**Concert flute body: product brief**

**What and for whom**
- The middle joint of a Boehm concert flute in C, for students moving up to a first serious instrument.
- Closed-hole keys, offset G, split E, two trill keys, and B flat for both thumb and side finger.
- The head and foot joints already exist.

**Fits**
- Bore: 19.0 mm, cylindrical and clear from end to end.
- Head joint: standard 19.8 mm tenon, pushed in up to 40 mm. Each one is finished to its own body.
- Foot joint: socket 19.81 mm across, 10 mm deep.

**Playing targets**
- Pitch A = 440 to 442 Hz, with the first octave within 5 cents.
- Keys open at least 3 mm at the front edge of their holes, trills at least 2 mm.
- No more than 0.7 N of finger force to close any key.
- Every shut key seals all round: no gap over 0.02 mm.

**Handling**
- No more than 300 g.
- A firm playing press is about 2 N. A hard press of 20 N on the upper C, B flat, G sharp or thumb keys leaves nothing bent.
- Breath and sweat must not rust any metal part.
- A repairer can take all the keywork off with a screwdriver.

**Business**
- 1,000 a year.
- Works cost up to 700 euros.

**The maker**
- A small woodwind workshop, used to hand fitting.
- Our foundry pours bronze, but no nickel silver.
- We have no equipment for shaping the wall of a thin tube.

**Design reasoning**

## What the air column and the joints fix

The 19.0 mm bore and the 19.8 mm tenon leave a wall of 0.4 mm if one plain tube is to be both body and tenon.

At 347 m/s (warm breath), half a wavelength is 526 mm for E4 and 332 mm for C5. The holes that sound those notes should so lie about 195 mm apart. I put them 192.5 mm apart, at 343 and 150.5 mm from the mouth of the barrel. Ten holes are 13.5 or 14.5 mm across. The upper C and the two trills are 7.5 mm.

The last post's flange ends at 353.1 mm. A stop ring of 1.8 mm and the 10 mm tenon follow, which makes the body 365 mm long.

## Choices weighed

| Question | Taken | Alternative | Why it loses |
|---|---|---|---|
| Metal | Nickel silver, silver plated | Sterling silver | About 250 g at roughly a euro a gram takes a third of the 700 euros |
| Tube wall | 0.4 mm | 0.8 mm, turned down at the tenon | Adds some 60 g to 250 g and passes 300 g |
| Hole rims | Turned chimneys, soldered in | Collars drawn from the wall | We can't form thin tube |
| Main hinge | Two shafts meeting in a centre post | One long shaft | B flat and F sharp are each pinned to their shaft, so one shaft would tie them together |
| Trills | One inside the other on one axle | A second axle 18° further round | Reach to the cups falls from 13.5 to 9.0 mm, and 8° of travel opens only about 1.5 mm |

## Where the axles stand

The main axle lies 18.5 mm from the bore's centre and 54° round from its cups, so the reach is 18.5 × sin 54° = 15.0 mm. With 9° of travel, the front edge of a 14.5 mm hole opens (15.0 + 7.25) × tan 9° − 0.3 = 3.2 mm. The 0.3 mm is the depth of the pad's seat. The upper C's hole is smaller, and 9° would open it only 2.7 mm. Its two arms are therefore soldered 1.3° higher round their tube than its tail, and 10.3° of travel gives (15.0 + 3.75) × tan 10.3° − 0.3 = 3.1 mm.

The offset G keys have their own axle, again 54° from their cups. One arm casting therefore serves eight keys, which helps the cost.

The thumb keys rock on a rod square to the tube, 30.5 mm from their hole. At 4.6° the pad would rise about as far as the others at its middle, but open only 2.7 mm at the front edge. The levers are cast for 5.2°, which gives (30.5 + 6.75) × tan 5.2° − 0.3 = 3.1 mm.

## Keys that take others along

F, E and D turn freely on the right-hand shaft. Each carries an adjusting screw that bears on a lug pinned to that shaft, so any of them closes F sharp. A and F close B flat in the same way, through thin corks. The side lever closes it too, as its tube is pinned to B flat's shaft. The thumb's B flat lever starts 0.33 mm short of the B flat tail, so that both its pads land together. Links only push, so a driven key can move alone.

For the split E, a 3.2 mm rod runs from the E key back past F and F sharp to a finger above the lower G. Held by the rod alone, the finger would overhang by 37 mm, so it has its own bearing on the shaft. Over the stroke, its screw acts on average 15.5 mm from the main axle and 11.9 mm from the G axle. The lower G's 9° then takes 9 × 11.9 / 15.5 = 6.9° of E, and E runs free for about the first quarter. The screw is set 0.12 mm deep for play and give.

## Light springs, strong levers

A 0.6 mm needle spring, caught 17.5 mm from its post and preloaded by 3°, presses on its catch with about 0.6 N. The catch is 4.2 mm from the axle, which gives 0.6 × 4.2 / 15 = 0.17 N at the cup, and about 0.3 N when shut.

The G sharp lever is the hard case. The tip of its touch stands some 14 mm to one side, so 20 N there twists the neck by 280 N·mm. A neck of 2.4 × 4.0 mm bears about 100 MPa, and an estimated 120 MPa beside its cork, against roughly 140 MPa for the cast bronze.

## Thirteen seals

Large pads are 2.7 mm felt, held by a washer and an M1.6 screw in a threaded spud. A 1.0 mm card shim behind each can be pared to level it. Small pads are floated on shellac. The chimneys' rims are levelled after soldering.

## Pieces, materials and processes

| Pieces | Material | Process, and what it asks |
|---|---|---|
| Tube | Nickel silver | Drawn tube, ground, holes milled; one wall thickness |
| Barrel, rings, chimneys, posts, spuds | Nickel silver | Turned; 0.04 mm solder room on the diameter of barrel, rings and chimneys |
| Ribs | Nickel silver | Laser cut and rolled; holes locate the posts |
| Trill guide, G tail, split E tab | Nickel silver | Laser cut; flat shapes |
| Cups, finger plate | Nickel silver, 0.5 mm | Blanked and drawn; rounded corners |
| Hinge tubes | Nickel silver, 3.8 mm | Sawn and faced; all but the long trill tube reamed to 2.5 mm after soldering |
| Arms, levers, touches, lugs, bridge finger, other tails | Phosphor bronze, as our foundry pours no nickel silver | Investment cast; no undercuts |
| Spring catches, pad washers, bridge rod, trill bushes | Nickel silver | Headed from wire; blanked; sawn from bar; parted from hinge tube |
| Shafts, hinge rods, pivot screws | Stainless 303 | Turned; rods and screws threaded; shafts and rods ground to 2.46 mm |
| Needle and flat springs | Stainless 301 | Wire, or laser-cut strip |
| Shims, corks | Card, cork | Die cut |

Bought: pads, M1.6 × 3 stainless screws, nylon-tipped adjusting screws and 0.8 mm coiled pins.

## Heat first, felt last

1. Silver-solder the posts to the ribs and the rings to the barrel, away from the tube.
2. Soft-solder these, the chimneys and the tenon ring to the tube, which so stays hard.
3. Bore and face the posts in line; level the rims.
4. Silver-solder and ream each key. Polish and plate the body and keys.
5. Fit pads, corks and screws to the keys, and wedge the needle springs in their posts.
6. Thread the keys on the three shafts, and pin two tubes to each shaft.
7. Mount G sharp, the G keys, the thumb keys and the left hand. Then comes the upper C, whose rod tip carries the left-hand shaft, then the trills and the right hand.
8. Cork the split E tab, hook the springs and set the links.

## Check against the brief

| Target | Verdict |
|---|---|
| Bore 19.0 mm, clear | Met: drawn at 19.0 mm from the socket's floor to the end, with the chimneys' feet flush |
| Foot joint | Met: the tenon is 10 mm long, and 19.78 mm plus 8 µm of plate a side is 19.796 in 19.81 mm |
| Head joint | Met: socket 19.81 mm, 40 mm deep; grip is fitted by hand |
| A = 440 to 442 Hz | To be tested with a head joint |
| First octave within 5 cents | Missed: estimated −9 to +8 cents; the trills are sharp by 23 and 26. A sample must be play-tested, once the holes of flat notes are moved toward the head joint and those of sharp ones toward the foot, by shifts still to be worked out |
| Keys open 3 mm | Met: all open about 3.1 mm or more |
| Trills open 2 mm | To be tested: 2.1 mm worked, but about 2.0 on the key whose long shaft twists. The cork under its touch must be sanded thinner to give it more travel |
| Finger force 0.7 N | Met by keys that move alone (estimated 0.6 N at most). Missed by linked ones: about 0.75 N on A, D and upper G, 1.05 on thumb B flat, 1.1 on F, 1.25 on E |
| Seal to 0.02 mm | To be tested; it rests on shimming by hand |
| 300 g | Met: about 250 g |
| 20 N press | To be tested. The G sharp lever should hold, but with little to spare: an estimated 120 of 140 MPa. The stresses in the upper C, B flat and thumb keys have yet to be worked out |
| No rust | To be tested: all steel is stainless, but salty sweat can pit the 303. If it does, those pieces must change to 316 |
| Screwdriver access | Met: once the springs are unhooked, four slotted rods and three pivot screws free all the keywork |
| 700 euros | Not costed. Plated nickel silver, shared castings and common cups serve it, but materials, bought pieces and labour must be added up before release |
| 1,000 a year | Not shown: the hours of soldering and hand fitting per body have to be set against what the workshop has |

The heavy linked keys are the price of one finger closing several pads. They need needle springs of thinner wire, and the thumb keys thinner flat springs, worked out for 0.6 N at most, as the forces are estimates. That takes 1 − 0.6 / 1.25 = 52% off E; whether the keys still rise fast enough has to be tried. The right-hand link lugs are sized for playing, not for a 20 N press.

The model that follows doesn't have these changes yet. I'm holding back its release for the new hole places and springs, the stresses still to be worked out and the costing.

design.py (build123d, millimetres) builds the pieces and their assembly, and ends with product, the parts list, where each made piece names the folder of its shop programs. Its other words: bodies: what moves as one, the first standing still; joins: how the copies of a body hold; joints: a tree, each at 0 in the pose drawn; lifted: off the floor for this move; stops: copies that meet at the end of a range; followers: pushed along until they touch; order: each copy with the way it comes from, and how far; show: about six seconds of the product at work; bends: pressed aside as the other moves; yearly: how many are made in a year; spec: the ratings, loads, sizes and flows of such a product. Part 1 of 2:

FILE: design.py
"""Concert flute body: closed keys, offset G, split E.

x runs along the bore from the mouth of the barrel. A place round the bore is (radius, angle):
angle 0 is up, and positive angles lie on the far side. Key parts have their hinge along their own X.
"""
from collections import defaultdict
from math import asin, atan2, cos, degrees, dist, radians, sin, sqrt, tan

from build123d import *


# Body
LENGTH, BORE, TUBE_D = 365, 19, 19.8
TUBE_R, TUBE_START = TUBE_D / 2, 40  # depth of the socket
BARREL_L, BARREL_D, SOCKET_D = 46, 20.6, 19.81  # socket for the standard 19.8 head joint, whose tenon is sized until it grips
RING_L, RING_D, BEADS = 5.4, 22.8, 3
TENON_L, TENON_RING_L, TENON_RING_D = 10, 1.8, 21.4
TENON_D, TENON_LEAD = 19.78, 0.2  # once plated, the tenon is the standard 19.8 that a foot joint takes
SEAM = 0.04  # room for solder, on the diameter
RIM, CHIMNEY_WALL, RIM_BEAD = 11.2, 0.5, 0.25  # chimneys are let into the tube and soldered instead of drawn
BEAD_H = RIM - TUBE_R  # the bead lands on the crown of the tube, and so sets the height of the rim
BEAD_R = (RIM_BEAD ** 2 + BEAD_H ** 2 / 4) / (2 * RIM_BEAD)
SMALL, MEDIUM, LARGE = 7.5, 13.5, 14.5  # tone holes
TOP, OFFSET, SIDE, THUMB = 33, 56, -86, -90
HOLES = {  # x, angle, bore
    "trill 1": (82.5, SIDE, SMALL), "trill 2": (97.5, SIDE, SMALL), "upper C": (119, TOP, SMALL),
    "thumb B": (150.5, THUMB, MEDIUM), "B flat": (169.5, TOP, MEDIUM), "A": (191, TOP, MEDIUM),
    "upper G": (214, OFFSET, MEDIUM), "G sharp": (234.5, SIDE, LARGE), "lower G": (238.5, OFFSET, MEDIUM),
    "F sharp": (262, TOP, LARGE), "F": (287, TOP, LARGE), "E": (312.5, TOP, LARGE), "D": (343, TOP, LARGE)}

# Axles, posts and ribs
POST_R = 18.5
MAIN, G_AXLE, TRILL = (POST_R, -21), (POST_R, 2), (POST_R, -39)
LOW = (13.6, -27)  # G sharp axle
C_POSTS, CENTRE_POST, END_POST = (107, 156), 256, 351
G_POSTS, TRILL_POSTS, LOW_POSTS = (203.5, 247), (74, 338.5), (221.5, 241)
THUMB_X, THUMB_SPREAD = 181, 36
THUMB_H, THUMB_W = POST_R * cos(radians(THUMB_SPREAD)), POST_R * sin(radians(THUMB_SPREAD))
BALL_D, SMALL_BALL_D, STEM_D, FLANGE_D, SPIGOT_D = 5.2, 4.6, 3, 4.2, 2
FACE, FACE_D, NOTCH_R = {BALL_D: 2, SMALL_BALL_D: 1.7}, 4, 0.75  # from the middle of a ball to the spot face that a hinge tube runs against
SPRING_POSTS = {
    "trill 2": (118, TRILL[1]), "A": (180.3, MAIN[1]), "G sharp": (251.5, -10), "E": (278.5, -17), "F sharp": (303.5, MAIN[1])}
GUIDE_X = 196.5
RIB_T, RIB_W, RIB_HOLE, THUMB_RIB_SPAN = 0.6, 5, 2.1, 50
RIB_TOP = TUBE_R + RIB_T
TRACK_L, TRACK_SPAN = 6.5, 20  # a tongue of the thumb rib, on which the flat springs slide
POSTS = [(x, axle[1]) for axle, xs in ((MAIN, (*C_POSTS, CENTRE_POST, END_POST)), (G_AXLE, G_POSTS), (TRILL, TRILL_POSTS), (LOW, LOW_POSTS))
         for x in xs] + list(SPRING_POSTS.values())


def notches(depth, *keys):
    """The far edge of a rib, where it gives way to chimneys."""
    return [(HOLES[key][0] + dx, angle) for key in keys for dx, angle in ((-6, -8), (-2.5, depth), (2.5, depth), (6, -8))]


# The ribs, as corners of (x, angle)
UPPER_RIB = [(58, -39), (62, -25), (98, -25), (96.5, -20), (100, -8), *notches(-16, "B flat", "A"), (200, 15), (207, 15), (209, -2),
             (224, -14), (226, -27), (224, -39), (219, -35), (201, -35), (199, -50), (194, -50), (190, -35), (127, -35), (121, -53), (62, -53)]
LOWER_RIB = [(237, -27), (239, -14), (244, 15), (251, 15), (254, -1), *notches(-20, "F sharp", "F", "E", "D"), (353, -8), (353, -34),
             (345, -35), (341, -53), (336, -53), (331, -35), (246, -35), (243, -39), (239, -39)]
THUMB_HALF = [(RIB_W / 2, THUMB_RIB_SPAN), (-RIB_W / 2, THUMB_RIB_SPAN), (-RIB_W / 2, TRACK_SPAN), (-RIB_W / 2 - TRACK_L, TRACK_SPAN)]
THUMB_RIB = [(THUMB_X + dx, THUMB + side * da) for side in (-1, 1) for dx, da in THUMB_HALF[::-side]]

# Hinges
HINGE_D = 3.8
HINGE_BORE, ROD_D, END_PLAY = 2.5, 2.46, 0.03  # posts are bored in line and faced on the soldered body, and keys are reamed once soldered
THREAD_D, THREAD_PITCH, RELIEF_D, RELIEF_L = 2, 0.4, 1.3, 1.1  # M2 on rods and pivot screws
PIVOT_D, PIVOT_HOLE, PIVOT_L, PIVOT_DEPTH, PIVOT_HEAD = 1.15, 1.2, 1.8, 1.55, 1.2  # a pivot's tip meets the floor of its hole, and keeps the shaft in its other seat
CONE, CONE_TIP, CONE_PILOT = 60, 0.9, 0.8  # the main shafts end in cones, which seat in the centre post
CONE_L, SEAT_L = ((ROD_D - d) / 2 / tan(radians(CONE / 2)) for d in (CONE_TIP, CONE_PILOT))
SLOT_W, SLOT_DEPTH, SCREW_D = 0.4, 0.7, 1.6
PIN_D, PIN_L, PIN_SQUEEZE = 0.8, 4, 0.08  # coiled pins carry a key's torque into its shaft, which is drilled through the tube's hole with the end play set


def cheek(ball, hole):
    """From the middle of a ball to the edge of a hole through it."""
    return sqrt(ball ** 2 - hole ** 2) / 2


def spans(ball, first, *cuts_and_last):
    """The hinge tubes that fill the room between two posts."""
    xs = [first + FACE[ball], *cuts_and_last[:-1], cuts_and_last[-1] - FACE[ball]]
    return [(round(a + END_PLAY, 2), round(b - END_PLAY, 2)) for a, b in zip(xs, xs[1:])]


TUBES = dict(zip(
    ["Upper C tube", "B flat tube", "A tube", "Left sleeve", "Bridge finger", "F sharp tube", "F tube", "E tube", "Right sleeve", "D tube",
     "Upper G tube", "Lower G tube", "G sharp tube", "Trill head tube", "Trill long tube", "Trill foot tube", "Thumb tube"],
    spans(BALL_D, *C_POSTS) + spans(BALL_D, C_POSTS[1], 181, 205, CENTRE_POST) + spans(BALL_D, CENTRE_POST, 260.55, 267.4, 293.5, 314.2, 322.4, END_POST)
    + spans(BALL_D, G_POSTS[0], 222.7, G_POSTS[1]) + spans(SMALL_BALL_D, *LOW_POSTS) + spans(BALL_D, TRILL_POSTS[0], 94.5, 302.5, TRILL_POSTS[1])
    + spans(SMALL_BALL_D, -THUMB_W, 0, THUMB_W)))
PINS = {"B flat tube": 164, "Left sleeve": 228.5, "F sharp tube": 264, "Right sleeve": 318.5, "Trill head tube": 88, "Trill foot tube": 315}
PIVOT_SCREW_L = round(cheek(BALL_D, HINGE_BORE) + FACE[BALL_D], 2)
SHAFT_END = {"cone": FACE[BALL_D] + END_PLAY, "pivot": FACE[BALL_D] + 0.1}  # from the middle of a post
SHAFTS = {  # posts, pinned tubes, ends
    "Left shaft": (C_POSTS[1], CENTRE_POST, ("B flat tube", "Left sleeve"), ("pivot", "cone")),
    "Right shaft": (CENTRE_POST, END_POST, ("F sharp tube", "Right sleeve"), ("cone", "pivot")),
    "Trill shaft": (*TRILL_POSTS, ("Trill head tube", "Trill foot tube"), ("pivot", "pivot"))}
LONG_BORE, BUSH_L = 2.8, 2.8  # the long trill tube clears its shaft, and bears on a bush of hinge tube at each end
TUBES["Trill long tube"] = (TUBES["Trill long tube"][0] + BUSH_L, TUBES["Trill long tube"][1] - BUSH_L)
RODS = {  # from post to post, ball, with a pivot at its tip
    "Upper C rod": (C_POSTS[1] - C_POSTS[0], BALL_D, True), "G rod": (G_POSTS[1] - G_POSTS[0], BALL_D, False),
    "G sharp rod": (LOW_POSTS[1] - LOW_POSTS[0], SMALL_BALL_D, False), "Thumb rod": (2 * THUMB_W, SMALL_BALL_D, False)}

# Cups and pads
LARGE_CUP, SMALL_CUP, FINGER_PLATE = (18.5, 11.8), (13, 7.6), (15.5, 10.5)  # across, and across the sunk centre
CUP_T, CUP_H, CUP_SINK = 0.5, 3.8, 0.5
PAD_T, PAD_PROUD, PAD_HOLE, PAD_PLAY = 2.7, 0.9, 4, 0.06
PAD_SQUEEZE = 0.3  # depth of the seat that is ironed into a pad, and of the washer's bite
CUP_BASE, CUP_FLOOR = RIM + PAD_PROUD - PAD_SQUEEZE, CUP_H - CUP_SINK - CUP_T
SPUD_H = CUP_FLOOR + PAD_PROUD - PAD_SQUEEZE
SHIM_D, SHIM_HOLE, SHIM_T = 16, 8.4, round(CUP_FLOOR + PAD_PROUD - PAD_T, 1)
SPUD_D, SPUD_FLANGE, WASHER_D, WASHER_T, SCREW_HOLE = 3.8, 8, 10, 0.3, 1.7
PLATE_X = 150.5

# Key parts
OPEN, C_OPEN, THUMB_OPEN, LIFT, G_LIFT = 9, 10.3, 5.2, 8, 11  # degrees of travel: open keys, upper C, thumb keys, trill keys, G sharp
EYE_D, EYE_W, EYE_HOLE, LUG_T, LUG_W, EDGE = 5.8, 2.8, 3.9, 2.5, 2.5, 0.7
FOOT_ANGLE, G_FOOT_ANGLE, FOOT_L = -62, -48, 7.5
CORK_L, CORK_T, LINK_T, BLADE_T = 3, 1.5, 0.5, 1  # corks are sanded to set each opening and to time each link
FOOT_R = TUBE_R + CORK_T
ADJUSTER_L, TIP_D, TIP_L, SCREW_ARM, BOSS_D = 2.5, 1.2, 0.5, 4.6, 3.2  # adjusting screws and their nylon tips
BLADE, BLADE_TOP, DOUBLE_T, SADDLE_D = (3.3, 5.8), 0.7, 1.7, 5.2  # the lugs that they bear on, from the axle
C_TAIL_X, A_TAIL_X, B_FLAT_TAIL_X, G_TAIL_X, G_LUG_X, G_LEVER_X = 127.5, 203, 210, 216.8, 221, 227
SIDE_ARM_X, CLUTCH_X, CLUTCH_END, F_TAIL_X = 247.8, 250.9, 260, 269.1
E_TAIL_X, DOUBLE_LUG_X, D_TAIL_X, TOUCH_X, LINK_STEP = 309.6, 315.9, 324.1, (299.5, 328.5), 3.2
FINGER_X, FINGER_W = sum(TUBES["Bridge finger"]) / 2, TUBES["Bridge finger"][1] - TUBES["Bridge finger"][0]  # the E key's second bearing
BRIDGE, BRIDGE_X, BRIDGE_D, BRIDGE_HOLE, BRIDGE_BOSS = (22.3, -31.5), 296, 3.2, 3.3, 4.8
BRIDGE_L = BRIDGE_X + EYE_W / 2 - TUBES["Bridge finger"][0]
TAB_REACH, TAB_ANGLE, TAB_D, TAB_ROOT, TAB_T = 11.2, -14, 4.4, 8, 1.5  # the split E tab, from the middle of the lower G cup
OVERTRAVEL = 0.12  # its screw is set this much deeper than rigid keys would need, for the play and give of the bridge
G_ARM_W, G_ARM_T = 6, 1.7  # the G sharp arm is broad, as it passes low under the trill rod
SIDE_BAR, SIDE_ARM_W, SIDE_ARM_T = (24.9, -12.5), 3.2, 3
KEEL = 1
G_FOOT, TOUCH_FOOT, TOUCH_CORK = 50, 22, (7, 3, 4.2)  # angles at which the stops land; cork: length, width, height
# Lofted levers, as rows of (y, x0, x1, z0, z1) from the hinge
TOUCH_ROWS = [(0, -1.2, 1.2, -1.3, 1.3), (3, -1.2, 1.2, -2, 0.4), (6, -1.2, 1.2, -2.3, 0.1), (8.5, -1.2, 1.2, -1.5, 1.6), (10.5, -1.4, 1.4, 0.8, 4),
              (13, -2.2, 2.2, 2.2, 5.2), (16, -2.6, 2.6, 2, 5.2), (19, -2.6, 2.6, 0.9, 4.1), (21.5, -2.1, 2.1, -0.1, 2.3), (22.7, -0.9, 0.9, -0.1, 1.1)]
G_LEVER_FRAME = 20  # the G sharp lever reaches round to the far side; its neck is deep, as the offset touch twists it
G_LEVER_ROWS = [(0, -1.2, 1.2, -1.9, 2.3), (5, -1.3, 1, 1.4, 5.5), (10, -1.2, 1.2, 3.4, 7.4), (15, -2.6, 1.2, 4.2, 7.6), (20, -2.6, 1.2, 2.1, 5.8),
                (25, -2.8, 1.1, -2.6, 1.4), (28.5, -6, 0, -5.3, -1.9), (31.5, -14, -2, -7.8, -5), (34.5, -17, -6, -10.8, -8), (36.6, -16, -11, -12.7, -10.9)]
SIDE_LEVER_ROWS = [(0, -1.5, 1.5, -1.8, 1.1), (3.5, -1.4, 1.4, -1.7, 1.1), (6.5, -1.4, 1.3, -1.4, 1.1), (9, -1.8, 1.2, -1.1, 1.1), (11, -4, 1.2, -0.9, 1.1),
                   (12.5, -7.8, 1.2, -0.9, 1.1), (15, -8.6, 1, -0.9, 1.1), (17.5, -7.6, 0, -0.9, 1.1), (19, -5.2, -2, -0.6, 0.8)]
FINGER_ROWS = [(0, -1.2, 1.2, 0.2, 2.7), (2, -1.2, 1.2, 0.8, 3.4), (4, -4, 0, 2, 4.6), (5.5, -6.9, -2.6, 2.5, 5.1), (7, -8.6, -4.8, 2.7, 5.2), (9.5, -9.5, -6.5, 3, 5.5),
               (13, -10.1, -7.1, 4, 6.5), (16.5, -11.6, -7.8, 4.9, 7.3), (19, -12.1, -7.8, 4.2, 6.7), (20.7, -11.6, -8.3, 3.6, 5.8), (21.6, -10.7, -9.2, 3.6, 5)]
THUMB_BAR = 1.8  # each thumb lever stands this far from the middle of the axle
B_LEVER_ROWS = [(-19, -1.3, 1.3, -3.3, -1.2), (-15, -1.3, 1.3, -3.2, -1), (-10, -1.3, 1.3, -2.1, 0.2), (-5, -1.3, 1.3, -0.3, 2), (0, -1.3, 1.3, 1.2, 3.5),
                (5, -1.7, 1.3, 1.7, 3.9), (10, -3.4, 1.3, 2.4, 4.5), (15, -4.9, 1.3, 3, 5), (20, -5.8, 1.3, 3.6, 5.6), (23.5, -5.9, 1.3, 3.9, 5.9), (25, -5.2, 0.9, 4.1, 5.7)]
B_FLAT_LEVER_ROWS = [(-30, -1.3, 1.3, -3.3, -1.2), (-25, -1.3, 1.3, -3.2, -1), (-20, -1.3, 1.3, -2.2, 0), (-15, -1.3, 1.3, -1.2, 1), (-10, -1.3, 1.3, -1.1, 1.2),
                     (-5, -1.3, 1.3, 0.3, 2.6), (0, -1.3, 1.3, 1.4, 3.7), (4.5, -1.3, 1.3, 1.2, 3.4), (9, -1.3, 1.3, 0.8, 3), (14, -1.3, 1.3, 1.5, 3.7),
                     (19, -1.3, 1.3, 2.7, 4.9), (23.5, -1.3, 1.3, 3.6, 5.8), (26, -2.2, 1.3, 3.9, 6.1), (28, -6.5, 1.3, 4.1, 6.3), (30.5, -9.2, 1.5, 4.2, 6.4),
                     (33.5, -10.2, 1.6, 4.4, 6.6), (36.5, -9.3, 0.4, 4.6, 6.6), (38, -7, -2, 4.9, 6.2)]
B_SADDLE = (Pos(-1.2, 22, -0.8), 4.8, 4.4, 5.2)  # the block of the B lever that is hollowed to the skirt and shoulder of its cup
B_FOOT_X, THUMB_GAP = 198.5, 0.33  # the gap lets both pads of the thumb B flat land together

# Springs
NEEDLES = {"Needle spring": (0.6, 3, 17.5), "Trill spring": (0.7, 3.5, 17.5), "G sharp spring": (0.9, 2.6, 21.5)}  # wire, degrees of preload, from post to catch
NEEDLE_D, TRILL_D, STRONG_D = (d for d, _, _ in NEEDLES.values())
NEEDLE_R, NEEDLE_WEDGE, NEEDLE_FLAT = 14.3, 1.4, 0.4
FLARE = (1.2, 0.4, 1.96)  # of the flattened end, in wire diameters: taper, thickness, width
NEEDLE_ROOT, NEEDLE_SHORT, NEEDLE_BEND, NEEDLE_BEND_R = 1.7, 0.7, 1, 10  # the straight tip is this much shorter than the reach
CATCH_D, CATCH_HOLE, CATCH_L, CATCH_HEAD = 1.2, 1.25, 3.9, (1.8, 0.5)
LEAF_T, LEAF_W, LEAF_EYE, LEAF_ROOT, LEAF_L, LEAF_TOE, LEAF_ANGLE, LEAF_R, LEAF_FREE = 0.3, 2, 3.2, 2.5, 9.5, 0.8, 22, 1.5, 3
LEAF_SEAT, LEAF_TAP = (18, -0.4), 4  # y and z of the spring's seat on a thumb lever; depth of its thread

TENON_RING_X = LENGTH - TENON_L - TENON_RING_L
THUMB_FOOT = THUMB_W + cheek(SMALL_BALL_D, HINGE_BORE)
TILT = degrees(atan2(THUMB_FOOT - TENON_RING_D / 2, TENON_RING_X + TENON_RING_L / 2 - THUMB_X))
POSE = Pos(THUMB_X, 0, THUMB_FOOT + 0.02) * Rot(0, TILT, 0) * Pos(-THUMB_X, 0, 0)
UP = (Align.CENTER, Align.CENTER, Align.MIN)
ALONG = Rot(0, 90, 0)  # lays the Z of a turned piece along x
POINT = 0.3  # height of a drill's point, in diameters


def at(x, angle, radius=0):
    """A frame at x whose z points out from the bore at that angle."""
    return Pos(x, 0, 0) * Rot(-angle, 0, 0) * Pos(0, 0, radius)


def on(axle, x=0, angle=None):
    """A frame on an axle, with z along its posts, or at another angle."""
    return at(x, axle[1], axle[0]) * Rot(0 if angle is None else axle[1] - angle, 0, 0)


def seen(frame, place):
    """(y, z) of a place in a frame."""
    spot = (frame.inverse() * place).position
    return spot.Y, spot.Z


def swung(hinge, angle):
    """Turns what is on a hinge the way that a finger presses it."""
    return hinge * Rot(-angle, 0, 0) * hinge.inverse()


def hole(key):
    return at(*HOLES[key][:2])


KEY, C_KEY, G_KEY = on(MAIN, angle=TOP - OPEN), on(MAIN, angle=TOP - C_OPEN), on(G_AXLE, angle=OFFSET - OPEN)  # as the keys stand at rest: the cup lies toward +Y
TRILL_KEY, LOW_KEY = (on(axle, angle=SIDE) * Rot(0, 0, 180) for axle in (TRILL, LOW))
THUMB_KEY = at(THUMB_X, THUMB, THUMB_H) * Rot(0, 0, 90)
B_KEY, B_FLAT_KEY = (THUMB_KEY * Pos(side * THUMB_BAR, 0, 0) for side in (-1, 1))
TOUCH_KEY, G_LEVER_KEY = on(TRILL, angle=0), on(LOW, angle=G_LEVER_FRAME)
TOP_CUP, TRILL_CUP, LOW_CUP = (seen(frame, at(0, angle, CUP_BASE)) for frame, angle in ((on(MAIN, angle=TOP), TOP), (TRILL_KEY, SIDE), (LOW_KEY, SIDE)))
THUMB_CUP = swung(THUMB_KEY, -THUMB_OPEN) * hole("thumb B") * Pos(0, 0, CUP_BASE)
FOOT = at(0, FOOT_ANGLE, FOOT_R)  # the underside of a tail's foot
THUMB_LINK = at(B_FLAT_TAIL_X, THUMB, FOOT_R + LUG_W) * Pos(0, THUMB_BAR, 0)
PLATE_LINK = THUMB_CUP * Pos(0, THUMB_BAR, CUP_H - CUP_SINK)
TOUCH_STOP = swung(on(TRILL), -LIFT) * at(0, TOUCH_FOOT, TUBE_R + TOUCH_CORK[2])
G_STOP = swung(on(LOW), -G_LIFT) * at(0, G_FOOT, FOOT_R)
LUG_PATH = [(0, 0), (2, 2.4), (SCREW_ARM + 0.4, 2.4)]
LUG_TIP = Pos(0, SCREW_ARM, BLADE_TOP)  # where an adjusting screw meets its lug
G_LINK = Rot(8, 0, 0)  # the link of the G keys stands clear above the spring catch
BRIDGE_EYE = Pos(0, *seen(KEY, on(BRIDGE)))
TAB = Pos(HOLES["lower G"][0], 0, 0) * G_KEY * Pos(0, *TOP_CUP) * Rot(0, 0, TAB_ANGLE) * Pos(TAB_REACH, 0, 0.1)
# E runs free for the first quarter of its travel; then the screw of its finger lands on the tab, and both pads shut together.
FINGER_TIP = (Pos(FINGER_X, 0, 0) * on(MAIN, angle=TOP)).inverse() * swung(G_KEY, OPEN) * TAB * Pos(0, 0, TAB_T + CORK_T - OVERTRAVEL)


def drilled(d, length, place=Location(), align=Align.CENTER):
    """A round hole along the x of a place."""
    with BuildPart() as part:
        with Locations(place * Rot(0, 90, 0)):
            Cylinder(d / 2, length, align=(Align.CENTER, Align.CENTER, align))
    return part.part


def turned(outline):
    """An outline of (radius, height), revolved about Z."""
    with BuildPart() as part:
        with BuildSketch(Plane.XZ):
            add(outline)
        revolve(axis=Axis.Z)
    return part.part


def polygon(*corners):
    with BuildSketch() as sketch:
        with BuildLine():
            Polyline(*corners, close=True)
        make_face()
    return sketch.sketch


def counterbore(d, place):
    """What a drill takes out that comes in along the x of a place, as far as that place."""
    return place * ALONG * turned(polygon((0, -POINT * d), (d / 2, 0), (d / 2, BALL_D), (0, BALL_D)))


def block(place, *size):
    """A box that stands on a place."""
    with BuildPart() as part:
        with Locations(place):
            Box(*size, align=UP)
    return part.part

# The body

def make_tube():
    with BuildPart() as part:
        add(drilled(TUBE_D, LENGTH - TENON_L - TUBE_START, Pos(TUBE_START, 0, 0), Align.MIN))
        add(drilled(TENON_D, TENON_L, Pos(LENGTH, 0, 0), Align.MAX))
        chamfer(part.edges().sort_by(Axis.X)[-1], TENON_LEAD)
        add(drilled(BORE, 3 * LENGTH), mode=Mode.SUBTRACT)
        for x, angle, bore in HOLES.values():
            with Locations(at(x, angle)):
                Cylinder(bore / 2 + CHIMNEY_WALL + SEAM / 2, RIM, align=UP, mode=Mode.SUBTRACT)
    return part.part


def make_barrel():
    socket, seat = SOCKET_D / 2, (TUBE_D + SEAM) / 2
    return turned(polygon((socket, 0), (BARREL_D / 2, 0), (BARREL_D / 2, BARREL_L), (seat, BARREL_L), (seat, TUBE_START), (socket, TUBE_START)))

def beaded(bore, outside, length, beads, sag):
    with BuildSketch() as sketch:
        with BuildLine():
            root, pitch = outside / 2 - sag, length / beads
            for k in range(beads):
                ThreePointArc((root, k * pitch), (outside / 2, (k + 0.5) * pitch), (root, (k + 1) * pitch))
            Polyline((root, length), (bore / 2, length), (bore / 2, 0), (root, 0))
        make_face()
    return turned(sketch.sketch)


def make_barrel_ring():
    return beaded(BARREL_D + SEAM, RING_D, RING_L, BEADS, 0.4)


def make_tenon_ring():
    return beaded(TUBE_D + SEAM, TENON_RING_D, TENON_RING_L, 1, 0.3)


def make_chimney(bore):
    """It goes through the wall, and its foot is flush with the bore."""
    inner, outer = bore / 2, bore / 2 + CHIMNEY_WALL
    with BuildPart() as part:
        with BuildSketch(Plane.XZ):
            with BuildLine():
                bead = ThreePointArc((outer, RIM - BEAD_H), (outer + RIM_BEAD, RIM - BEAD_H / 2), (outer, RIM))
                Polyline(bead @ 1, (inner, RIM), (inner, 0), (outer, 0), bead @ 0)
            make_face()
        revolve(axis=Axis.Z)
        add(drilled(BORE, 2 * LARGE), mode=Mode.SUBTRACT)
        split(bisect_by=Plane.XY.offset(cheek(BORE, 2 * outer - 0.3)))
    return part.part


def make_rib(outline, middle, posts):
    """A strip curved to the tube; its outline and its posts are (x, angle)."""
    mean = TUBE_R + RIB_T / 2
    with BuildPart() as part:
        with BuildSketch():
            add(polygon(*[(x, mean * sin(radians(angle - middle))) for x, angle in outline]))
        extrude(amount=RIM)
        add(drilled(2 * RIB_TOP, 3 * LENGTH), mode=Mode.INTERSECT)
        add(drilled(TUBE_D, 3 * LENGTH), mode=Mode.SUBTRACT)
        with Locations(*[at(x, angle - middle) for x, angle in posts]):
            Cylinder(RIB_HOLE / 2, RIM, align=UP, mode=Mode.SUBTRACT)
    return part.part


RIBS = {"Upper rib": (UPPER_RIB, MAIN[1], [post for post in POSTS if post[0] < LOWER_RIB[0][0]]),
        "Lower rib": (LOWER_RIB, MAIN[1], [post for post in POSTS if post[0] > LOWER_RIB[0][0]]),
        "Thumb rib": (THUMB_RIB, THUMB, [(THUMB_X, THUMB + side * THUMB_SPREAD) for side in (-1, 1)])}
POST_H, LOW_H, NEEDLE_H = (radius - RIB_TOP for radius in (POST_R, LOW[0], NEEDLE_R))
SPRING_POST_H = NEEDLE_H + 1.1


def post_blank(height, ball):
    """A ball on a collared stem, with a flange and a spigot for the rib."""
    side, neck, stem = ball / 2 * sqrt(0.5), 1.3, STEM_D / 2
    collar = [(stem + 0.25, 5.2), (stem + 0.25, 4.8), (stem, 4.5), (stem, 1.5)] if height > ball else []
    with BuildSketch() as sketch:
        with BuildLine():
            ThreePointArc((0, height + ball / 2), (ball / 2, height), (side, height - side))
            Polyline((side, height - side), (neck, height - 2 * side + neck), *collar, (FLANGE_D / 2, 0.5), (FLANGE_D / 2, 0),
                     (SPIGOT_D / 2, 0), (SPIGOT_D / 2, -RIB_T), (0, -RIB_T), (0, height + ball / 2))
        make_face()
    return turned(sketch.sketch)


POST_BORE, LOW_BORE, THUMB_BORE = Pos(0, 0, POST_H), Pos(0, 0, LOW_H), Pos(0, 0, POST_H) * Rot(0, THUMB_SPREAD, 0)
AHEAD, BEHIND = Rot(0, 0, 0), Rot(0, 180, 0)  # the sides on which a ball may be faced


def bored_post(ball, place, bore, sides):
    with BuildPart() as part:
        add(post_blank(place.position.Z, ball))
        add(drilled(bore, 2 * ball, place), mode=Mode.SUBTRACT)
        add([drilled(FACE_D, ball, place * side * Pos(FACE[ball], 0, 0), Align.MIN) for side in sides], mode=Mode.SUBTRACT)
    return part.part


def make_post(bore, sides, wire=NEEDLE_D):
    with BuildPart() as part:
        add(bored_post(BALL_D, POST_BORE, bore, sides))
        add(drilled(wire, 2 * BALL_D, Pos(0, 0, NEEDLE_H)), mode=Mode.SUBTRACT)
    return part.part


def make_centre_post():
    seat = turned(polygon((0, 0), (ROD_D / 2, 0), (CONE_PILOT / 2, -SEAT_L), (0, -SEAT_L)))
    with BuildPart() as part:
        add(make_post(CONE_PILOT, [AHEAD, BEHIND]))
        add([POST_BORE * side * Pos(FACE[BALL_D], 0, 0) * ALONG * seat for side in (AHEAD, BEHIND)], mode=Mode.SUBTRACT)
    return part.part


PIVOT_SEAT = Pos(PIVOT_HEAD - cheek(BALL_D, HINGE_BORE), 0, POST_H)


def make_pivot_post(wire):
    """The head of its screw seats in a counterbore."""
    with BuildPart() as part:
        add(make_post(THREAD_D, [AHEAD], wire))
        add(counterbore(HINGE_BORE, PIVOT_SEAT * BEHIND), mode=Mode.SUBTRACT)
    return part.part


def make_low_post(bore, side):
    return bored_post(SMALL_BALL_D, LOW_BORE, bore, [side])


def make_thumb_post(bore):
    """Its bore lies on the slant, so its face is a notch that is milled across ball and stem."""
    with BuildPart() as part:
        add(post_blank(POST_H, SMALL_BALL_D))
        add(drilled(bore, 2 * SMALL_BALL_D, THUMB_BORE), mode=Mode.SUBTRACT)
        with BuildSketch(Plane(THUMB_BORE * Pos(FACE[SMALL_BALL_D], 0, 0) * Rot(90, 0, 0))):
            RectangleRounded(BALL_D, HINGE_D + 2 * NOTCH_R, NOTCH_R, align=(Align.MIN, Align.CENTER))
        extrude(amount=BALL_D, both=True, mode=Mode.SUBTRACT)
    return part.part


def spring_post_blank():
    top, stem = SPRING_POST_H, STEM_D / 2
    return turned(polygon((0, top), (stem - 0.5, top), (stem, top - 0.5), (stem, 0), (SPIGOT_D / 2, 0), (SPIGOT_D / 2, -RIB_T), (0, -RIB_T)))


def make_spring_post(wire):
    with BuildPart() as part:
        add(spring_post_blank())
        add(drilled(wire, 2 * STEM_D, Pos(0, 0, NEEDLE_H)), mode=Mode.SUBTRACT)
    return part.part


def make_trill_guide():
    """A cradle under the middle of the trill rod."""
    gap = HINGE_D + 0.6
    with BuildPart() as part:
        with BuildSketch(Plane.YZ):
            Circle(gap / 2 + 1.2)
            Rectangle(2, POST_H, align=(Align.CENTER, Align.MAX))
            Circle(gap / 2, mode=Mode.SUBTRACT)
            with Locations((0, 0.6)):
                Rectangle(2 * gap, gap, align=(Align.CENTER, Align.MIN), mode=Mode.SUBTRACT)
            Rectangle(gap, gap, align=(Align.CENTER, Align.MIN), mode=Mode.SUBTRACT)
        extrude(amount=LUG_T / 2, both=True)
    return part.part


# Hinges, along Z

def catch_hole(name):
    """The seat of a spring catch, if the piece carries one."""
    return [drilled(CATCH_HOLE, CATCH_L, CATCHES[name] * Rot(0, -90, 0), Align.MIN)] if name in CATCHES else []


def make_hinge_tube(name):
    start, end = TUBES[name]
    with BuildPart() as part:
        add(ring(HINGE_D, LONG_BORE if name == "Trill long tube" else HINGE_BORE, end - start))
        if name in PINS:
            add(drilled(PIN_D, 2 * HINGE_D, Pos(0, 0, PINS[name] - start)), mode=Mode.SUBTRACT)
        if name in CATCHES:
            add(catch_hole(name), mode=Mode.SUBTRACT)
    return part.part


def make_trill_bush():
    """It meets the long tube inside the eye of an arm or touch, which laps both and is silver-soldered to them."""
    return ring(HINGE_D, HINGE_BORE, BUSH_L)


def shaft_span(name):
    """Where a shaft starts, and its length without cones."""
    first, last, _, ends = SHAFTS[name]
    return first + SHAFT_END[ends[0]], last - first - sum(SHAFT_END[end] for end in ends)


def make_shaft(name):
    (start, length), (_, _, pinned, ends), depth = shaft_span(name), SHAFTS[name], PIVOT_DEPTH
    with BuildPart() as part:
        Cylinder(ROD_D / 2, length, align=UP)
        for end, place in zip(ends, (Rot(180, 0, 0), Pos(0, 0, length))):
            with Locations(place):
                if end == "cone":
                    Cone(ROD_D / 2, CONE_TIP / 2, CONE_L, align=UP)
                else:
                    add(turned(polygon((0, 0), (PIVOT_HOLE / 2, 0), (PIVOT_HOLE / 2, -depth), (0, -depth - POINT * PIVOT_HOLE))), mode=Mode.SUBTRACT)
        add([drilled(PIN_D, 2 * ROD_D, Pos(0, 0, PINS[tube] - start)) for tube in pinned], mode=Mode.SUBTRACT)
    return part.part


def slotted(*corners, slot=SLOT_W):
    """A turned screw whose slotted end is at z = 0."""
    with BuildPart() as part:
        add(turned(polygon((0, 0), *corners, (0, corners[-1][1]))))
        Box(slot, 2 * ROD_D, SLOT_DEPTH, align=UP, mode=Mode.SUBTRACT)
    return part.part


def screw_tip(end, pivot):
    chamfer = [(THREAD_D / 2, end - 0.2), (THREAD_D / 2 - 0.2, end)]
    return chamfer + [(PIVOT_D / 2, end), (PIVOT_D / 2, end + PIVOT_L - 0.3), (PIVOT_D / 2 - 0.3, end + PIVOT_L)] * pivot


def rod_sizes(name):
    """Where the shoulder and the end of the thread lie from the slotted end."""
    span, ball, pivot = RODS[name]
    middle = cheek(ball, HINGE_BORE) + span
    return round(middle - FACE[ball], 2), round(middle + (FACE[ball] if pivot else cheek(ball, THREAD_D)), 2)


def shouldered(shoulder, end, pivot):
    return slotted((ROD_D / 2, 0), (ROD_D / 2, shoulder), (RELIEF_D / 2, shoulder), (RELIEF_D / 2, shoulder + RELIEF_L),
                   (THREAD_D / 2, shoulder + RELIEF_L), *screw_tip(end, pivot))


def make_rod(name):
    return shouldered(*rod_sizes(name), RODS[name][2])


def make_pivot_screw():
    return shouldered(PIVOT_HEAD, PIVOT_SCREW_L, True)


def make_bridge_rod():
    with BuildPart() as part:
        Cylinder(BRIDGE_D / 2, BRIDGE_L, align=UP)
    return part.part


# Cups, pads and corks

def cup_faces(cup):
    """The middle line of a cup's section."""
    rim, centre, top = cup[0] / 2 - CUP_T / 2, cup[1] / 2, CUP_H - CUP_T / 2
    with BuildLine() as middle:
        Polyline((rim, 0), (rim, top - 0.65), (centre + 0.4, top + 0.05), (centre - 0.3, top - CUP_SINK), (0, top - CUP_SINK))
        fillet(middle.vertices().sort_by(Axis.X)[1:3], 0.45)
        fillet(middle.vertices().group_by(Axis.X)[-1].sort_by(Axis.Y)[-1], 1.3)
    return middle.wire()


def make_cup(cup):
    with BuildSketch() as section:
        add(Face(cup_faces(cup).offset_2d(CUP_T / 2)))
        Rectangle(cup[0], 2 * CUP_H, align=(Align.MIN, Align.MIN), mode=Mode.INTERSECT)
    return turned(section.sketch)


def cup_room(cup):
    """A cup and all that it holds."""
    with BuildSketch() as section:
        with BuildLine():
            middle = cup_faces(cup)
            add(middle)
            Polyline(middle @ 0, (0, 0), middle @ 1)
        make_face()
    return turned(section.sketch) + make_cup(cup)


def ring(outside, inside, height):
    with BuildPart() as part:
        Cylinder(outside / 2, height, align=UP)
        if inside:
            Hole(inside / 2)
    return part.part


def make_pad(cup, bore=0):
    return ring(cup[0] - 2 * CUP_T - PAD_PLAY, bore, PAD_T)


def make_spud():
    """Its boss is shorter than the pad is thick, so that the washer seals the pad's hole."""
    boss = PAD_T - PAD_SQUEEZE
    return turned(polygon((SCREW_D / 2, 0), (SPUD_D / 2, 0), (SPUD_D / 2, boss), (SPUD_FLANGE / 2, boss), (SPUD_FLANGE / 2, SPUD_H), (SCREW_D / 2, SPUD_H)))


def make_pad_shim():
    """Backs the pad over the rim, and is pared to level it."""
    return ring(SHIM_D, SHIM_HOLE, SHIM_T)


def make_pad_washer():
    return ring(WASHER_D, SCREW_HOLE, WASHER_T)


def make_screw():
    with BuildPart() as part:
        Cylinder(1.6, 1.3, align=UP)
        fillet(part.edges().sort_by(Axis.Z)[-1], 0.7)
        Cylinder(SCREW_D / 2, 3, align=(Align.CENTER, Align.CENTER, Align.MAX))
    return part.part


def make_adjusting_screw():
    return slotted((SCREW_D / 2, 0), (SCREW_D / 2, ADJUSTER_L - 0.2), (TIP_D / 2, ADJUSTER_L), slot=0.25)


def make_screw_tip():
    return ring(TIP_D, 0, TIP_L)


def make_pin():
    return ring(PIN_D + PIN_SQUEEZE, 0, PIN_L)


CORK = [(x * LUG_T / 2, y * CORK_L / 2) for x, y in ((-1, -1), (1, -1), (1, 1), (-1, 1))]
TRILL_CORK = [(x * TOUCH_CORK[0], y * TOUCH_CORK[2]) for x, y in ((-0.25, -1), (0.25, -1), (0.5, 0), (-0.5, 0))]


def make_cork(outline, thickness):
    with BuildPart() as part:
        with BuildSketch():
            add(polygon(*outline))
        extrude(amount=thickness)
    return part.part


# Arms, tails and levers: cast in bronze instead of nickel silver

def band(path, width=LUG_W, thickness=LUG_T, rounded=True):
    """A strap along a path of (y, z)."""
    with BuildPart() as part:
        with BuildSketch(Plane.YZ):
            with BuildLine(mode=Mode.PRIVATE) as line:
                FilletPolyline(*path, radius=width) if len(path) > 2 else Line(*path)
            add(Face(line.wire().offset_2d(width / 2)))
        extrude(amount=thickness / 2, both=True)
        if rounded:
            fillet([edge for face in part.faces().filter_by(Axis.X) for edge in face.edges()], EDGE)
    return part.part


def eye(d=EYE_D, width=EYE_W):
    with BuildPart() as part:
        Cylinder(d / 2, width, rotation=(0, 90, 0))
        fillet(part.edges().filter_by(GeomType.CIRCLE), EDGE)
    return part.part


def faired(rows, steps=3):
    """More rows between the given ones, on curves that never overshoot them."""
    rates = [[v - u for u, v in zip(a, b)] for a, b in zip(rows, rows[1:])]
    slopes = [rates[0], *([2 * p * q / (p + q) if p * q > 0 else 0 for p, q in zip(a, b)] for a, b in zip(rates, rates[1:])), rates[-1]]
    return [[u + t * p + t * t * (3 * (v - u) - 2 * p - q) + t ** 3 * (p + q - 2 * (v - u)) for u, v, p, q in zip(*rows[k:k + 2], *slopes[k:k + 2])]
            for k in range(len(rates)) for t in (step / steps for step in range(steps))] + [rows[-1]]


def lever(rows):
    """A smooth bar through rounded sections."""
    with BuildPart() as part:
        for y, x0, x1, z0, z1 in faired(rows):
            with BuildSketch(Plane.XZ.offset(-y)):
                with Locations(((x0 + x1) / 2, (z0 + z1) / 2)):
                    RectangleRounded(x1 - x0, z1 - z0, 0.4 * min(x1 - x0, z1 - z0))
        loft()
    return part.part


def eyed(*shapes, less=(), bore=EYE_HOLE):
    """Shapes cast as one, with the seat of a hinge tube."""
    with BuildPart() as part:
        add(list(shapes))
        add([drilled(bore, 2 * EYE_D), *less], mode=Mode.SUBTRACT)
    return part.part


def cup_seat(cup, place, below=0.3):
    with BuildPart() as part:
        with Locations(place * Pos(0, 0, -below)):
            Cylinder(cup[0] / 2, CUP_H + below, align=UP)
    return part.part


def screw_hole(tip=LUG_TIP):
    return drilled(SCREW_D, 3 * LUG_W, tip * Pos(0, 0, 1) * Rot(0, 90, 0))


def make_arm(cup, where, tapped=False, keel=0):
    """A Y arm, whose fork lies round the skirt of its cup. One that carries the finger's force has a keel."""
    reach, rise = where
    edge, grow = reach - cup[0] / 2, sqrt(cup[0] / LARGE_CUP[0])
    halves = [(0, 1.15), ((edge - 2.7) / 2, 1.15), (edge - 2.7, 1.2)] + [(edge + y, half * grow) for y, half in ((-1.5, 2.1), (-0.6, 3.8), (0.2, 5), (0.9, 5.4))]
    middle = lambda y: 1.7 + (rise + 1.1 - 1.7) * min(y / edge, 1)
    rows = [(y, -half, half, middle(y) - 1 - keel * min(max(edge - y, 0) / 2.7, 1), middle(y) + 1) for y, half in halves]
    return eyed(eye(), lever(rows), less=[cup_seat(cup, Pos(0, reach, rise))] + [screw_hole()] * tapped)


def make_g_sharp_arm():
    reach, rise = LOW_CUP
    edge = reach - LARGE_CUP[0] / 2
    fork = [(edge + y, -half, half, rise + 0.1, rise + 1.9) for y, half in ((-0.85, 3.4), (-0.4, 4.4), (0.25, 5.1), (0.9, 5.4))]
    neck = band([(0, 0), (edge - 0.6, 3), (edge - 0.3, rise + 0.3)], G_ARM_T, G_ARM_W - 0.4)
    return eyed(eye(width=G_ARM_W), neck, lever(fork), less=[cup_seat(LARGE_CUP, Pos(0, reach, rise), 0)])


def tail_path(frame=KEY, foot=FOOT):
    return [(0, 0), *(seen(frame, foot * Pos(0, y, LUG_W / 2)) for y in (FOOT_L - 0.4, -1))]


def blade(x0, x1, y, z):
    """A plate along the body, beside the foot of a tail."""
    return block(KEY.inverse() * FOOT * Pos((x0 + x1) / 2, y, z), x1 - x0, CORK_L + 1, BLADE_T)


def screw_lug():
    with BuildPart() as part:
        add(band(LUG_PATH))
        with Locations((0, SCREW_ARM, LUG_PATH[-1][1])):
            Cylinder(BOSS_D / 2, LUG_W - 0.2)
    return part.part


def make_tail():
    return eyed(eye(), band(tail_path()))


def make_d_tail(tapped=True):
    return eyed(eye(), band(tail_path()), screw_lug(), less=[screw_hole()] * tapped)


def make_f_tail(tapped=True):
    return eyed(eye(), band(tail_path()), screw_lug(), blade(CLUTCH_END - CORK_L - F_TAIL_X, 0, 1.5, 0), less=[screw_hole()] * tapped)


def make_clutch_tail():
    return eyed(eye(), band(tail_path()), blade(0, CLUTCH_END - CLUTCH_X, 1.5, BLADE_T + LINK_T))

def make_b_flat_tail():
    """The A tail lifts its blade, and the thumb lever its end."""
    end = [seen(KEY, THUMB_LINK * Pos(0, y, LINK_T + THUMB_GAP + LUG_W / 2)) for y in (2.5, -0.7)]
    return eyed(eye(), band([(0, 0), seen(KEY, FOOT * Pos(0, FOOT_L - 0.4, 0.9)), *end]), blade(A_TAIL_X - LUG_T / 2 - B_FLAT_TAIL_X, 0, 1, LUG_W + LINK_T))


def make_g_tail():
    path = [seen(G_KEY, at(0, angle, radius)) for radius, angle in (G_AXLE, (13.4, -13))]
    foot = [seen(G_KEY, at(0, G_FOOT_ANGLE, FOOT_R) * Pos(0, y, LUG_W / 2)) for y in (3.5, -1)]
    return eyed(band(path + foot, rounded=False))


def make_g_lug(tapped=True):
    return eyed(eye(), screw_lug(), less=[screw_hole(), *catch_hole("G lug")] * tapped)

def link_blade(x0, x1, thickness=2 * BLADE_TOP):
    return block(Pos((x0 + x1) / 2, sum(BLADE) / 2, BLADE_TOP - thickness), x1 - x0, BLADE[1] - BLADE[0], thickness)


def make_link_lug():
    """Its saddle lies round the far half of a hinge tube."""
    with BuildPart() as part:
        with BuildSketch(Plane.YZ):
            add(polygon((0, -SADDLE_D / 2), (BLADE[1], -BLADE_TOP), (BLADE[1], BLADE_TOP), (0, SADDLE_D / 2)))
            Circle(EYE_HOLE / 2, mode=Mode.SUBTRACT)
            Rectangle(1, 2 * SADDLE_D, mode=Mode.SUBTRACT)
        extrude(amount=LUG_T / 2, both=True)
        add(link_blade(0, LINK_STEP + 1.2))
    return part.part


def make_double_lug():
    blade = link_blade(HOLES["E"][0] - 1.2 - DOUBLE_LUG_X, D_TAIL_X + 1.2 - DOUBLE_LUG_X, DOUBLE_T)
    return eyed(eye(), band([(0, 0), (BLADE[1] - 1.4, -0.3)], 2.4), blade)


def bridge_end(width):
    """The eye on the main axle, and the one that the bridge rod goes through."""
    return eye(width=width), band([(0, 0), seen(KEY, on(BRIDGE))], BRIDGE_D + 1, width - 0.3), BRIDGE_EYE * eye(BRIDGE_BOSS, width)


def make_bridge_arm(bored=True):
    return eyed(*bridge_end(EYE_W), less=[drilled(BRIDGE_HOLE, 2 * EYE_W, BRIDGE_EYE), *catch_hole("Bridge arm")] * bored)


def make_bridge_finger(bored=True):
    """It turns on the right-hand shaft, and reaches between the G post and the F sharp cup to the lower G."""
    return eyed(*bridge_end(FINGER_W), lever(FINGER_ROWS), less=[drilled(BRIDGE_HOLE, 2 * EYE_W, BRIDGE_EYE), screw_hole(FINGER_TIP)] * bored, bore=HINGE_BORE)


def make_split_e_tab():
    """A shelf on the skirt of the lower G cup."""
    with BuildPart() as part:
        with BuildSketch():
            Circle(TAB_D / 2)
            add(polygon((-TAB_D, -TAB_ROOT / 2), (0, -TAB_D / 2), (0, TAB_D / 2), (-TAB_D, TAB_ROOT / 2)))
            with Locations((-TAB_REACH, 0)):
                Circle(LARGE_CUP[0] / 2, mode=Mode.SUBTRACT)
        extrude(amount=TAB_T)
    return part.part


def make_side_arm():
    return eyed(eye(), band([(0, 0)] + [seen(KEY, at(0, angle, radius)) for radius, angle in ((22.3, -19), SIDE_BAR)], SIDE_ARM_W, SIDE_ARM_T))


def make_side_lever():
    return lever(SIDE_LEVER_ROWS)


def make_trill_touch():
    return eyed(eye(), lever(TOUCH_ROWS), block(TOUCH_KEY.inverse() * TOUCH_STOP, LUG_T, TOUCH_CORK[0] - 1, 1.8))


def make_g_sharp_lever():
    return eyed(eye(), lever(G_LEVER_ROWS), block(G_LEVER_KEY.inverse() * G_STOP, 2.2, CORK_L, 1.2))


def thumb_foot(x, side):
    return at(x, THUMB, FOOT_R) * Pos(0, side * THUMB_BAR, 0) * Rot(0, 0, 90)


def thumb_lever(rows, tapped, *more, less=()):
    seat = Pos(0, *LEAF_SEAT)
    thread = turned(polygon((0, 0), (SCREW_D / 2, 0), (SCREW_D / 2, LEAF_TAP), (0, LEAF_TAP + 0.4)))
    return eyed(eye(), lever(rows), block(seat, LEAF_EYE, 4, 4.2), *more, less=[seat * thread] * tapped + list(less))


def make_thumb_b_lever(tapped=True):
    own = B_KEY.inverse()
    return thumb_lever(B_LEVER_ROWS, tapped, block(*B_SADDLE), block(own * thumb_foot(B_FOOT_X, -1), 2.4, CORK_L + 0.6, LUG_W), less=[own * THUMB_CUP * cup_room(LARGE_CUP)])


def make_thumb_b_flat_lever(tapped=True):
    own = B_FLAT_KEY.inverse()
    return thumb_lever(B_FLAT_LEVER_ROWS, tapped, block(own * thumb_foot(B_FLAT_TAIL_X, 1), 2.4, CORK_L + 0.6, LUG_W),
                       block(own * PLATE_LINK * Pos(0, 0, LINK_T), CORK_L, 2, 1.5))


# Springs

def make_needle_spring(name):
    """It goes through its post from behind, until its flattened end wedges in the hole."""
    d, _, reach = NEEDLES[name]
    flat = Plane.YZ.offset(-NEEDLE_WEDGE - FLARE[0] * d)
    with BuildPart() as part:
        with BuildLine():
            root = Line((-NEEDLE_WEDGE, 0), (NEEDLE_ROOT, 0))
            bend = JernArc(root @ 1, root % 1, NEEDLE_BEND_R, NEEDLE_BEND)
            PolarLine(bend @ 1, reach - NEEDLE_SHORT, NEEDLE_BEND)
        with BuildSketch(Plane.YZ.offset(-NEEDLE_WEDGE)) as wire:
            Circle(d / 2)
        sweep()
        with BuildSketch(flat) as end:
            Rectangle(FLARE[1] * d, FLARE[2] * d)
        extrude(amount=-NEEDLE_FLAT)
        loft([wire.sketch, end.sketch])
    return part.part


def make_spring_catch():
    pin, head, neck = CATCH_D / 2, CATCH_HEAD[0] / 2, CATCH_L - CATCH_HEAD[1]
    return turned(polygon((0, 0), (pin, 0), (pin, neck), (head, neck), (head, CATCH_L), (0, CATCH_L)))


def make_flat_spring():
    """Its toe is turned down, so that it slides on a round heel."""
    with BuildPart() as part:
        with BuildSketch(Plane.XZ):
            with BuildLine():
                root = Line((-LEAF_EYE / 2, 0), (LEAF_ROOT, 0))
                bend = JernArc(root @ 1, root % 1, LEAF_R + LEAF_T, LEAF_ANGLE)
                leaf = PolarLine(bend @ 1, LEAF_L, LEAF_ANGLE)
                heel = JernArc(leaf @ 1, leaf % 1, LEAF_R, -2 * LEAF_ANGLE)
                PolarLine(heel @ 1, LEAF_TOE, -LEAF_ANGLE)
                offset(amount=LEAF_T, side=Side.LEFT)
            make_face()
        extrude(amount=LEAF_EYE / 2, both=True)
        with BuildSketch():
            Circle(LEAF_EYE / 2)
            Rectangle(2 * LEAF_L, LEAF_W, align=(Align.MIN, Align.CENTER))
            Circle(SCREW_HOLE / 2, mode=Mode.SUBTRACT)
        extrude(amount=LEAF_L, mode=Mode.INTERSECT)
    return part.part


# Where each copy stands, what holds it, and the way it goes in. Keys, and what is built aside for the body, are silver-soldered.

PLACES, BODIES, JOINS, BENDS, CATCHES = defaultdict(list), defaultdict(list), [], [], {}
X, Y, Z = Vector(1, 0, 0), Vector(0, 1, 0), Vector(0, 0, 1)
BOWED = [(-9, 0, 0), (-2, 1, 1.2), (-11, 0, 0)]  # a needle is bowed past the post behind its own as it is fed in


def point(place):
    return list((POSE * place).position)


def way(place, direction):
    return list((POSE * place * Pos(direction)).position - (POSE * place).position)


def lying(frame, x):
    """The place of a tube or shaft that starts at x, with its pin holes along the frame's z."""
    return Location(Plane(frame.position + x * X, x_dir=Plane(frame).z_dir, z_dir=X))


class Unit:
    """What is built up aside. Soldering comes first, so that no pad, cork or spring meets the flame."""

    def __init__(self, name, body=None):
        self.name, self.body, self.hot, self.cold = name, body or name, [], []

    def put(self, piece, place, to=None, join="solder", source=Z, travel=12, path=()):
        PLACES[piece].append(POSE * place)
        copy = f"{piece}-{len(PLACES[piece])}"
        BODIES[self.body].append(copy)
        JOINS.extend([[copy, to, join]] if to else [])
        move = {"path": [way(place, step) for step in path]} if path else {"from": way(place, source), "travel": travel}
        (self.hot if join == "solder" else self.cold).append({"put": [copy], **move})
        return copy

    def take(self, unit, **move):
        self.cold += [{"group": unit.name, "steps": unit.hot + unit.cold}, {"put": ["@" + unit.name], **move}]


class Key(Unit):
    """A hinge tube with all that is soldered to it."""

    def __init__(self, name, tube, frame, body=None, start=None):
        super().__init__(name, body)
        self.frame, self.end = frame, TUBES[tube][1]
        self.tube = self.put(tube, start or lying(frame, TUBES[tube][0]))

    def eye(self, piece, x, frame=None, side=1):
        frame = frame or self.frame
        return self.put(piece, Pos(x, 0, 0) * frame, self.tube, source=side * X * round(way(frame, X)[0]), travel=self.end - x + 20)

    def cup(self, arm, place, size, source=Y):
        cup = self.last_cup = self.put(f"{size} cup", place, arm, source=source)
        if size == "Small":
            return self.put("Small pad", place * Pos(0, 0, -PAD_PROUD), cup, "glue", -Z)  # floated level on a bed of shellac
        face = place * Pos(0, 0, -PAD_PROUD)
        self.put("Spud", face * Pos(0, 0, PAD_SQUEEZE), cup, source=-Z)
        self.put("Pad shim", face * Pos(0, 0, PAD_T), join=None, source=-Z)
        pad = self.put("Large pad", face, join=None, source=-Z)
        washer = face * Pos(0, 0, PAD_SQUEEZE - WASHER_T)
        self.put("Pad washer", washer, join=None, source=-Z)
        self.put("Screw", washer * Rot(180, 0, 0), join=None)
        return pad

    def arm(self, piece, key, where=TOP_CUP, size="Large", side=1):
        x = HOLES[key][0]
        PADS[key] = self.cup(self.eye(piece, x, side=side), Pos(x, 0, 0) * self.frame * Pos(0, *where), size)

    def cork(self, tail, foot, key):
        CORKS[key] = self.put("Stop cork", foot * Pos(0, 0, -CORK_T), tail, "glue", -Z, 3)

    def tail(self, piece, x):
        tail = self.eye(piece, x, KEY)  # all tails rest alike, however far their cups rise
        self.cork(tail, Pos(x, 0, 0) * FOOT, self.name)
        return tail

    def adjuster(self, x, tip=LUG_TIP):
        place = Pos(x, 0, 0) * self.frame * tip
        nylon = self.put("Screw tip", place, join=None)
        screw = self.put("Adjusting screw", place * Pos(0, 0, TIP_L + ADJUSTER_L) * Rot(180, 0, 0), join=None, source=-Z)
        self.cold[-2:] = [{**self.cold[-1], "put": [screw, nylon]}]
        return nylon

    def spring(self, axle, post, toward, eye=None, piece="Needle spring", path=()):
        """The needle spring in a post, and this key's catch, let into the wall of its tube or of an eye."""
        y, z = seen(on(axle), at(0, post[1], NEEDLE_R))
        line, arm = on(axle, post[0]) * Rot(degrees(atan2(y, -z)), 0, 0), dist((y, z), (0, 0))
        (wire, _, reach), holder = NEEDLES[piece], eye or self.tube
        lean = degrees(asin((CATCH_D + wire) / 2 / arm) + atan2((reach - NEEDLE_ROOT) * tan(radians(NEEDLE_BEND)), arm))
        place = line * Pos(toward * reach, 0, 0) * Rot(180 + lean, 0, 0)
        CATCHES[holder[:-2]] = PLACES[holder[:-2]][0].inverse() * POSE * place
        catch = self.put("Spring catch", place * Pos(0, 0, (EYE_HOLE if eye else HINGE_BORE) / 2 + 0.1), holder, travel=4)
        needle = body.put(piece, line * Pos(0, 0, -arm) * Rot(0, 90 - 90 * toward, 0), POST_AT[post], "crimp", -X, reach + 4.5, path)  # wedged by its flattened end
        BENDS.append([needle, catch])  # hooked behind the catch once the key is on, and drawn as it then sits


# The barrel with its rings and each rib with its posts are silver-soldered aside. They and the chimneys are soft-soldered to the tube,
# which so stays hard and straight. Then the posts are bored and faced, and the rims are levelled.
PADS, CORKS, CHIMNEYS, POST_AT = {}, {}, {}, {}
body = Unit("body")
tube = body.put("Tube", Location())
for key, (x, angle, bore) in HOLES.items():
    CHIMNEYS[key] = body.put({SMALL: "Small", MEDIUM: "Medium", LARGE: "Large"}[bore] + " chimney", hole(key), tube)
body.put("Tenon ring", Pos(TENON_RING_X, 0, 0) * ALONG, tube, travel=20)
socket = Unit("ringed barrel", "body")
barrel = socket.put("Barrel", ALONG, tube)
for x in (BARREL_L - RING_L, 0):
    socket.put("Barrel ring", Pos(x, 0, 0) * ALONG, barrel, source=-Z, travel=BARREL_L + 5)
body.take(socket, path=[way(Location(), -12 * X)])
POST_KINDS = {C_POSTS[0]: "Rod post", G_POSTS[0]: "Rod post", CENTRE_POST: "Centre post", LOW_POSTS[0]: "Low rod post", LOW_POSTS[1]: "Low tapped post",
              TRILL_POSTS[0]: "Trill pivot post", TRILL_POSTS[1]: "Pivot post", END_POST: "Pivot post", **{x: "Spring post" for x, _ in SPRING_POSTS.values()},
              SPRING_POSTS["G sharp"][0]: "G sharp spring post", SPRING_POSTS["trill 2"][0]: "Trill spring post"}
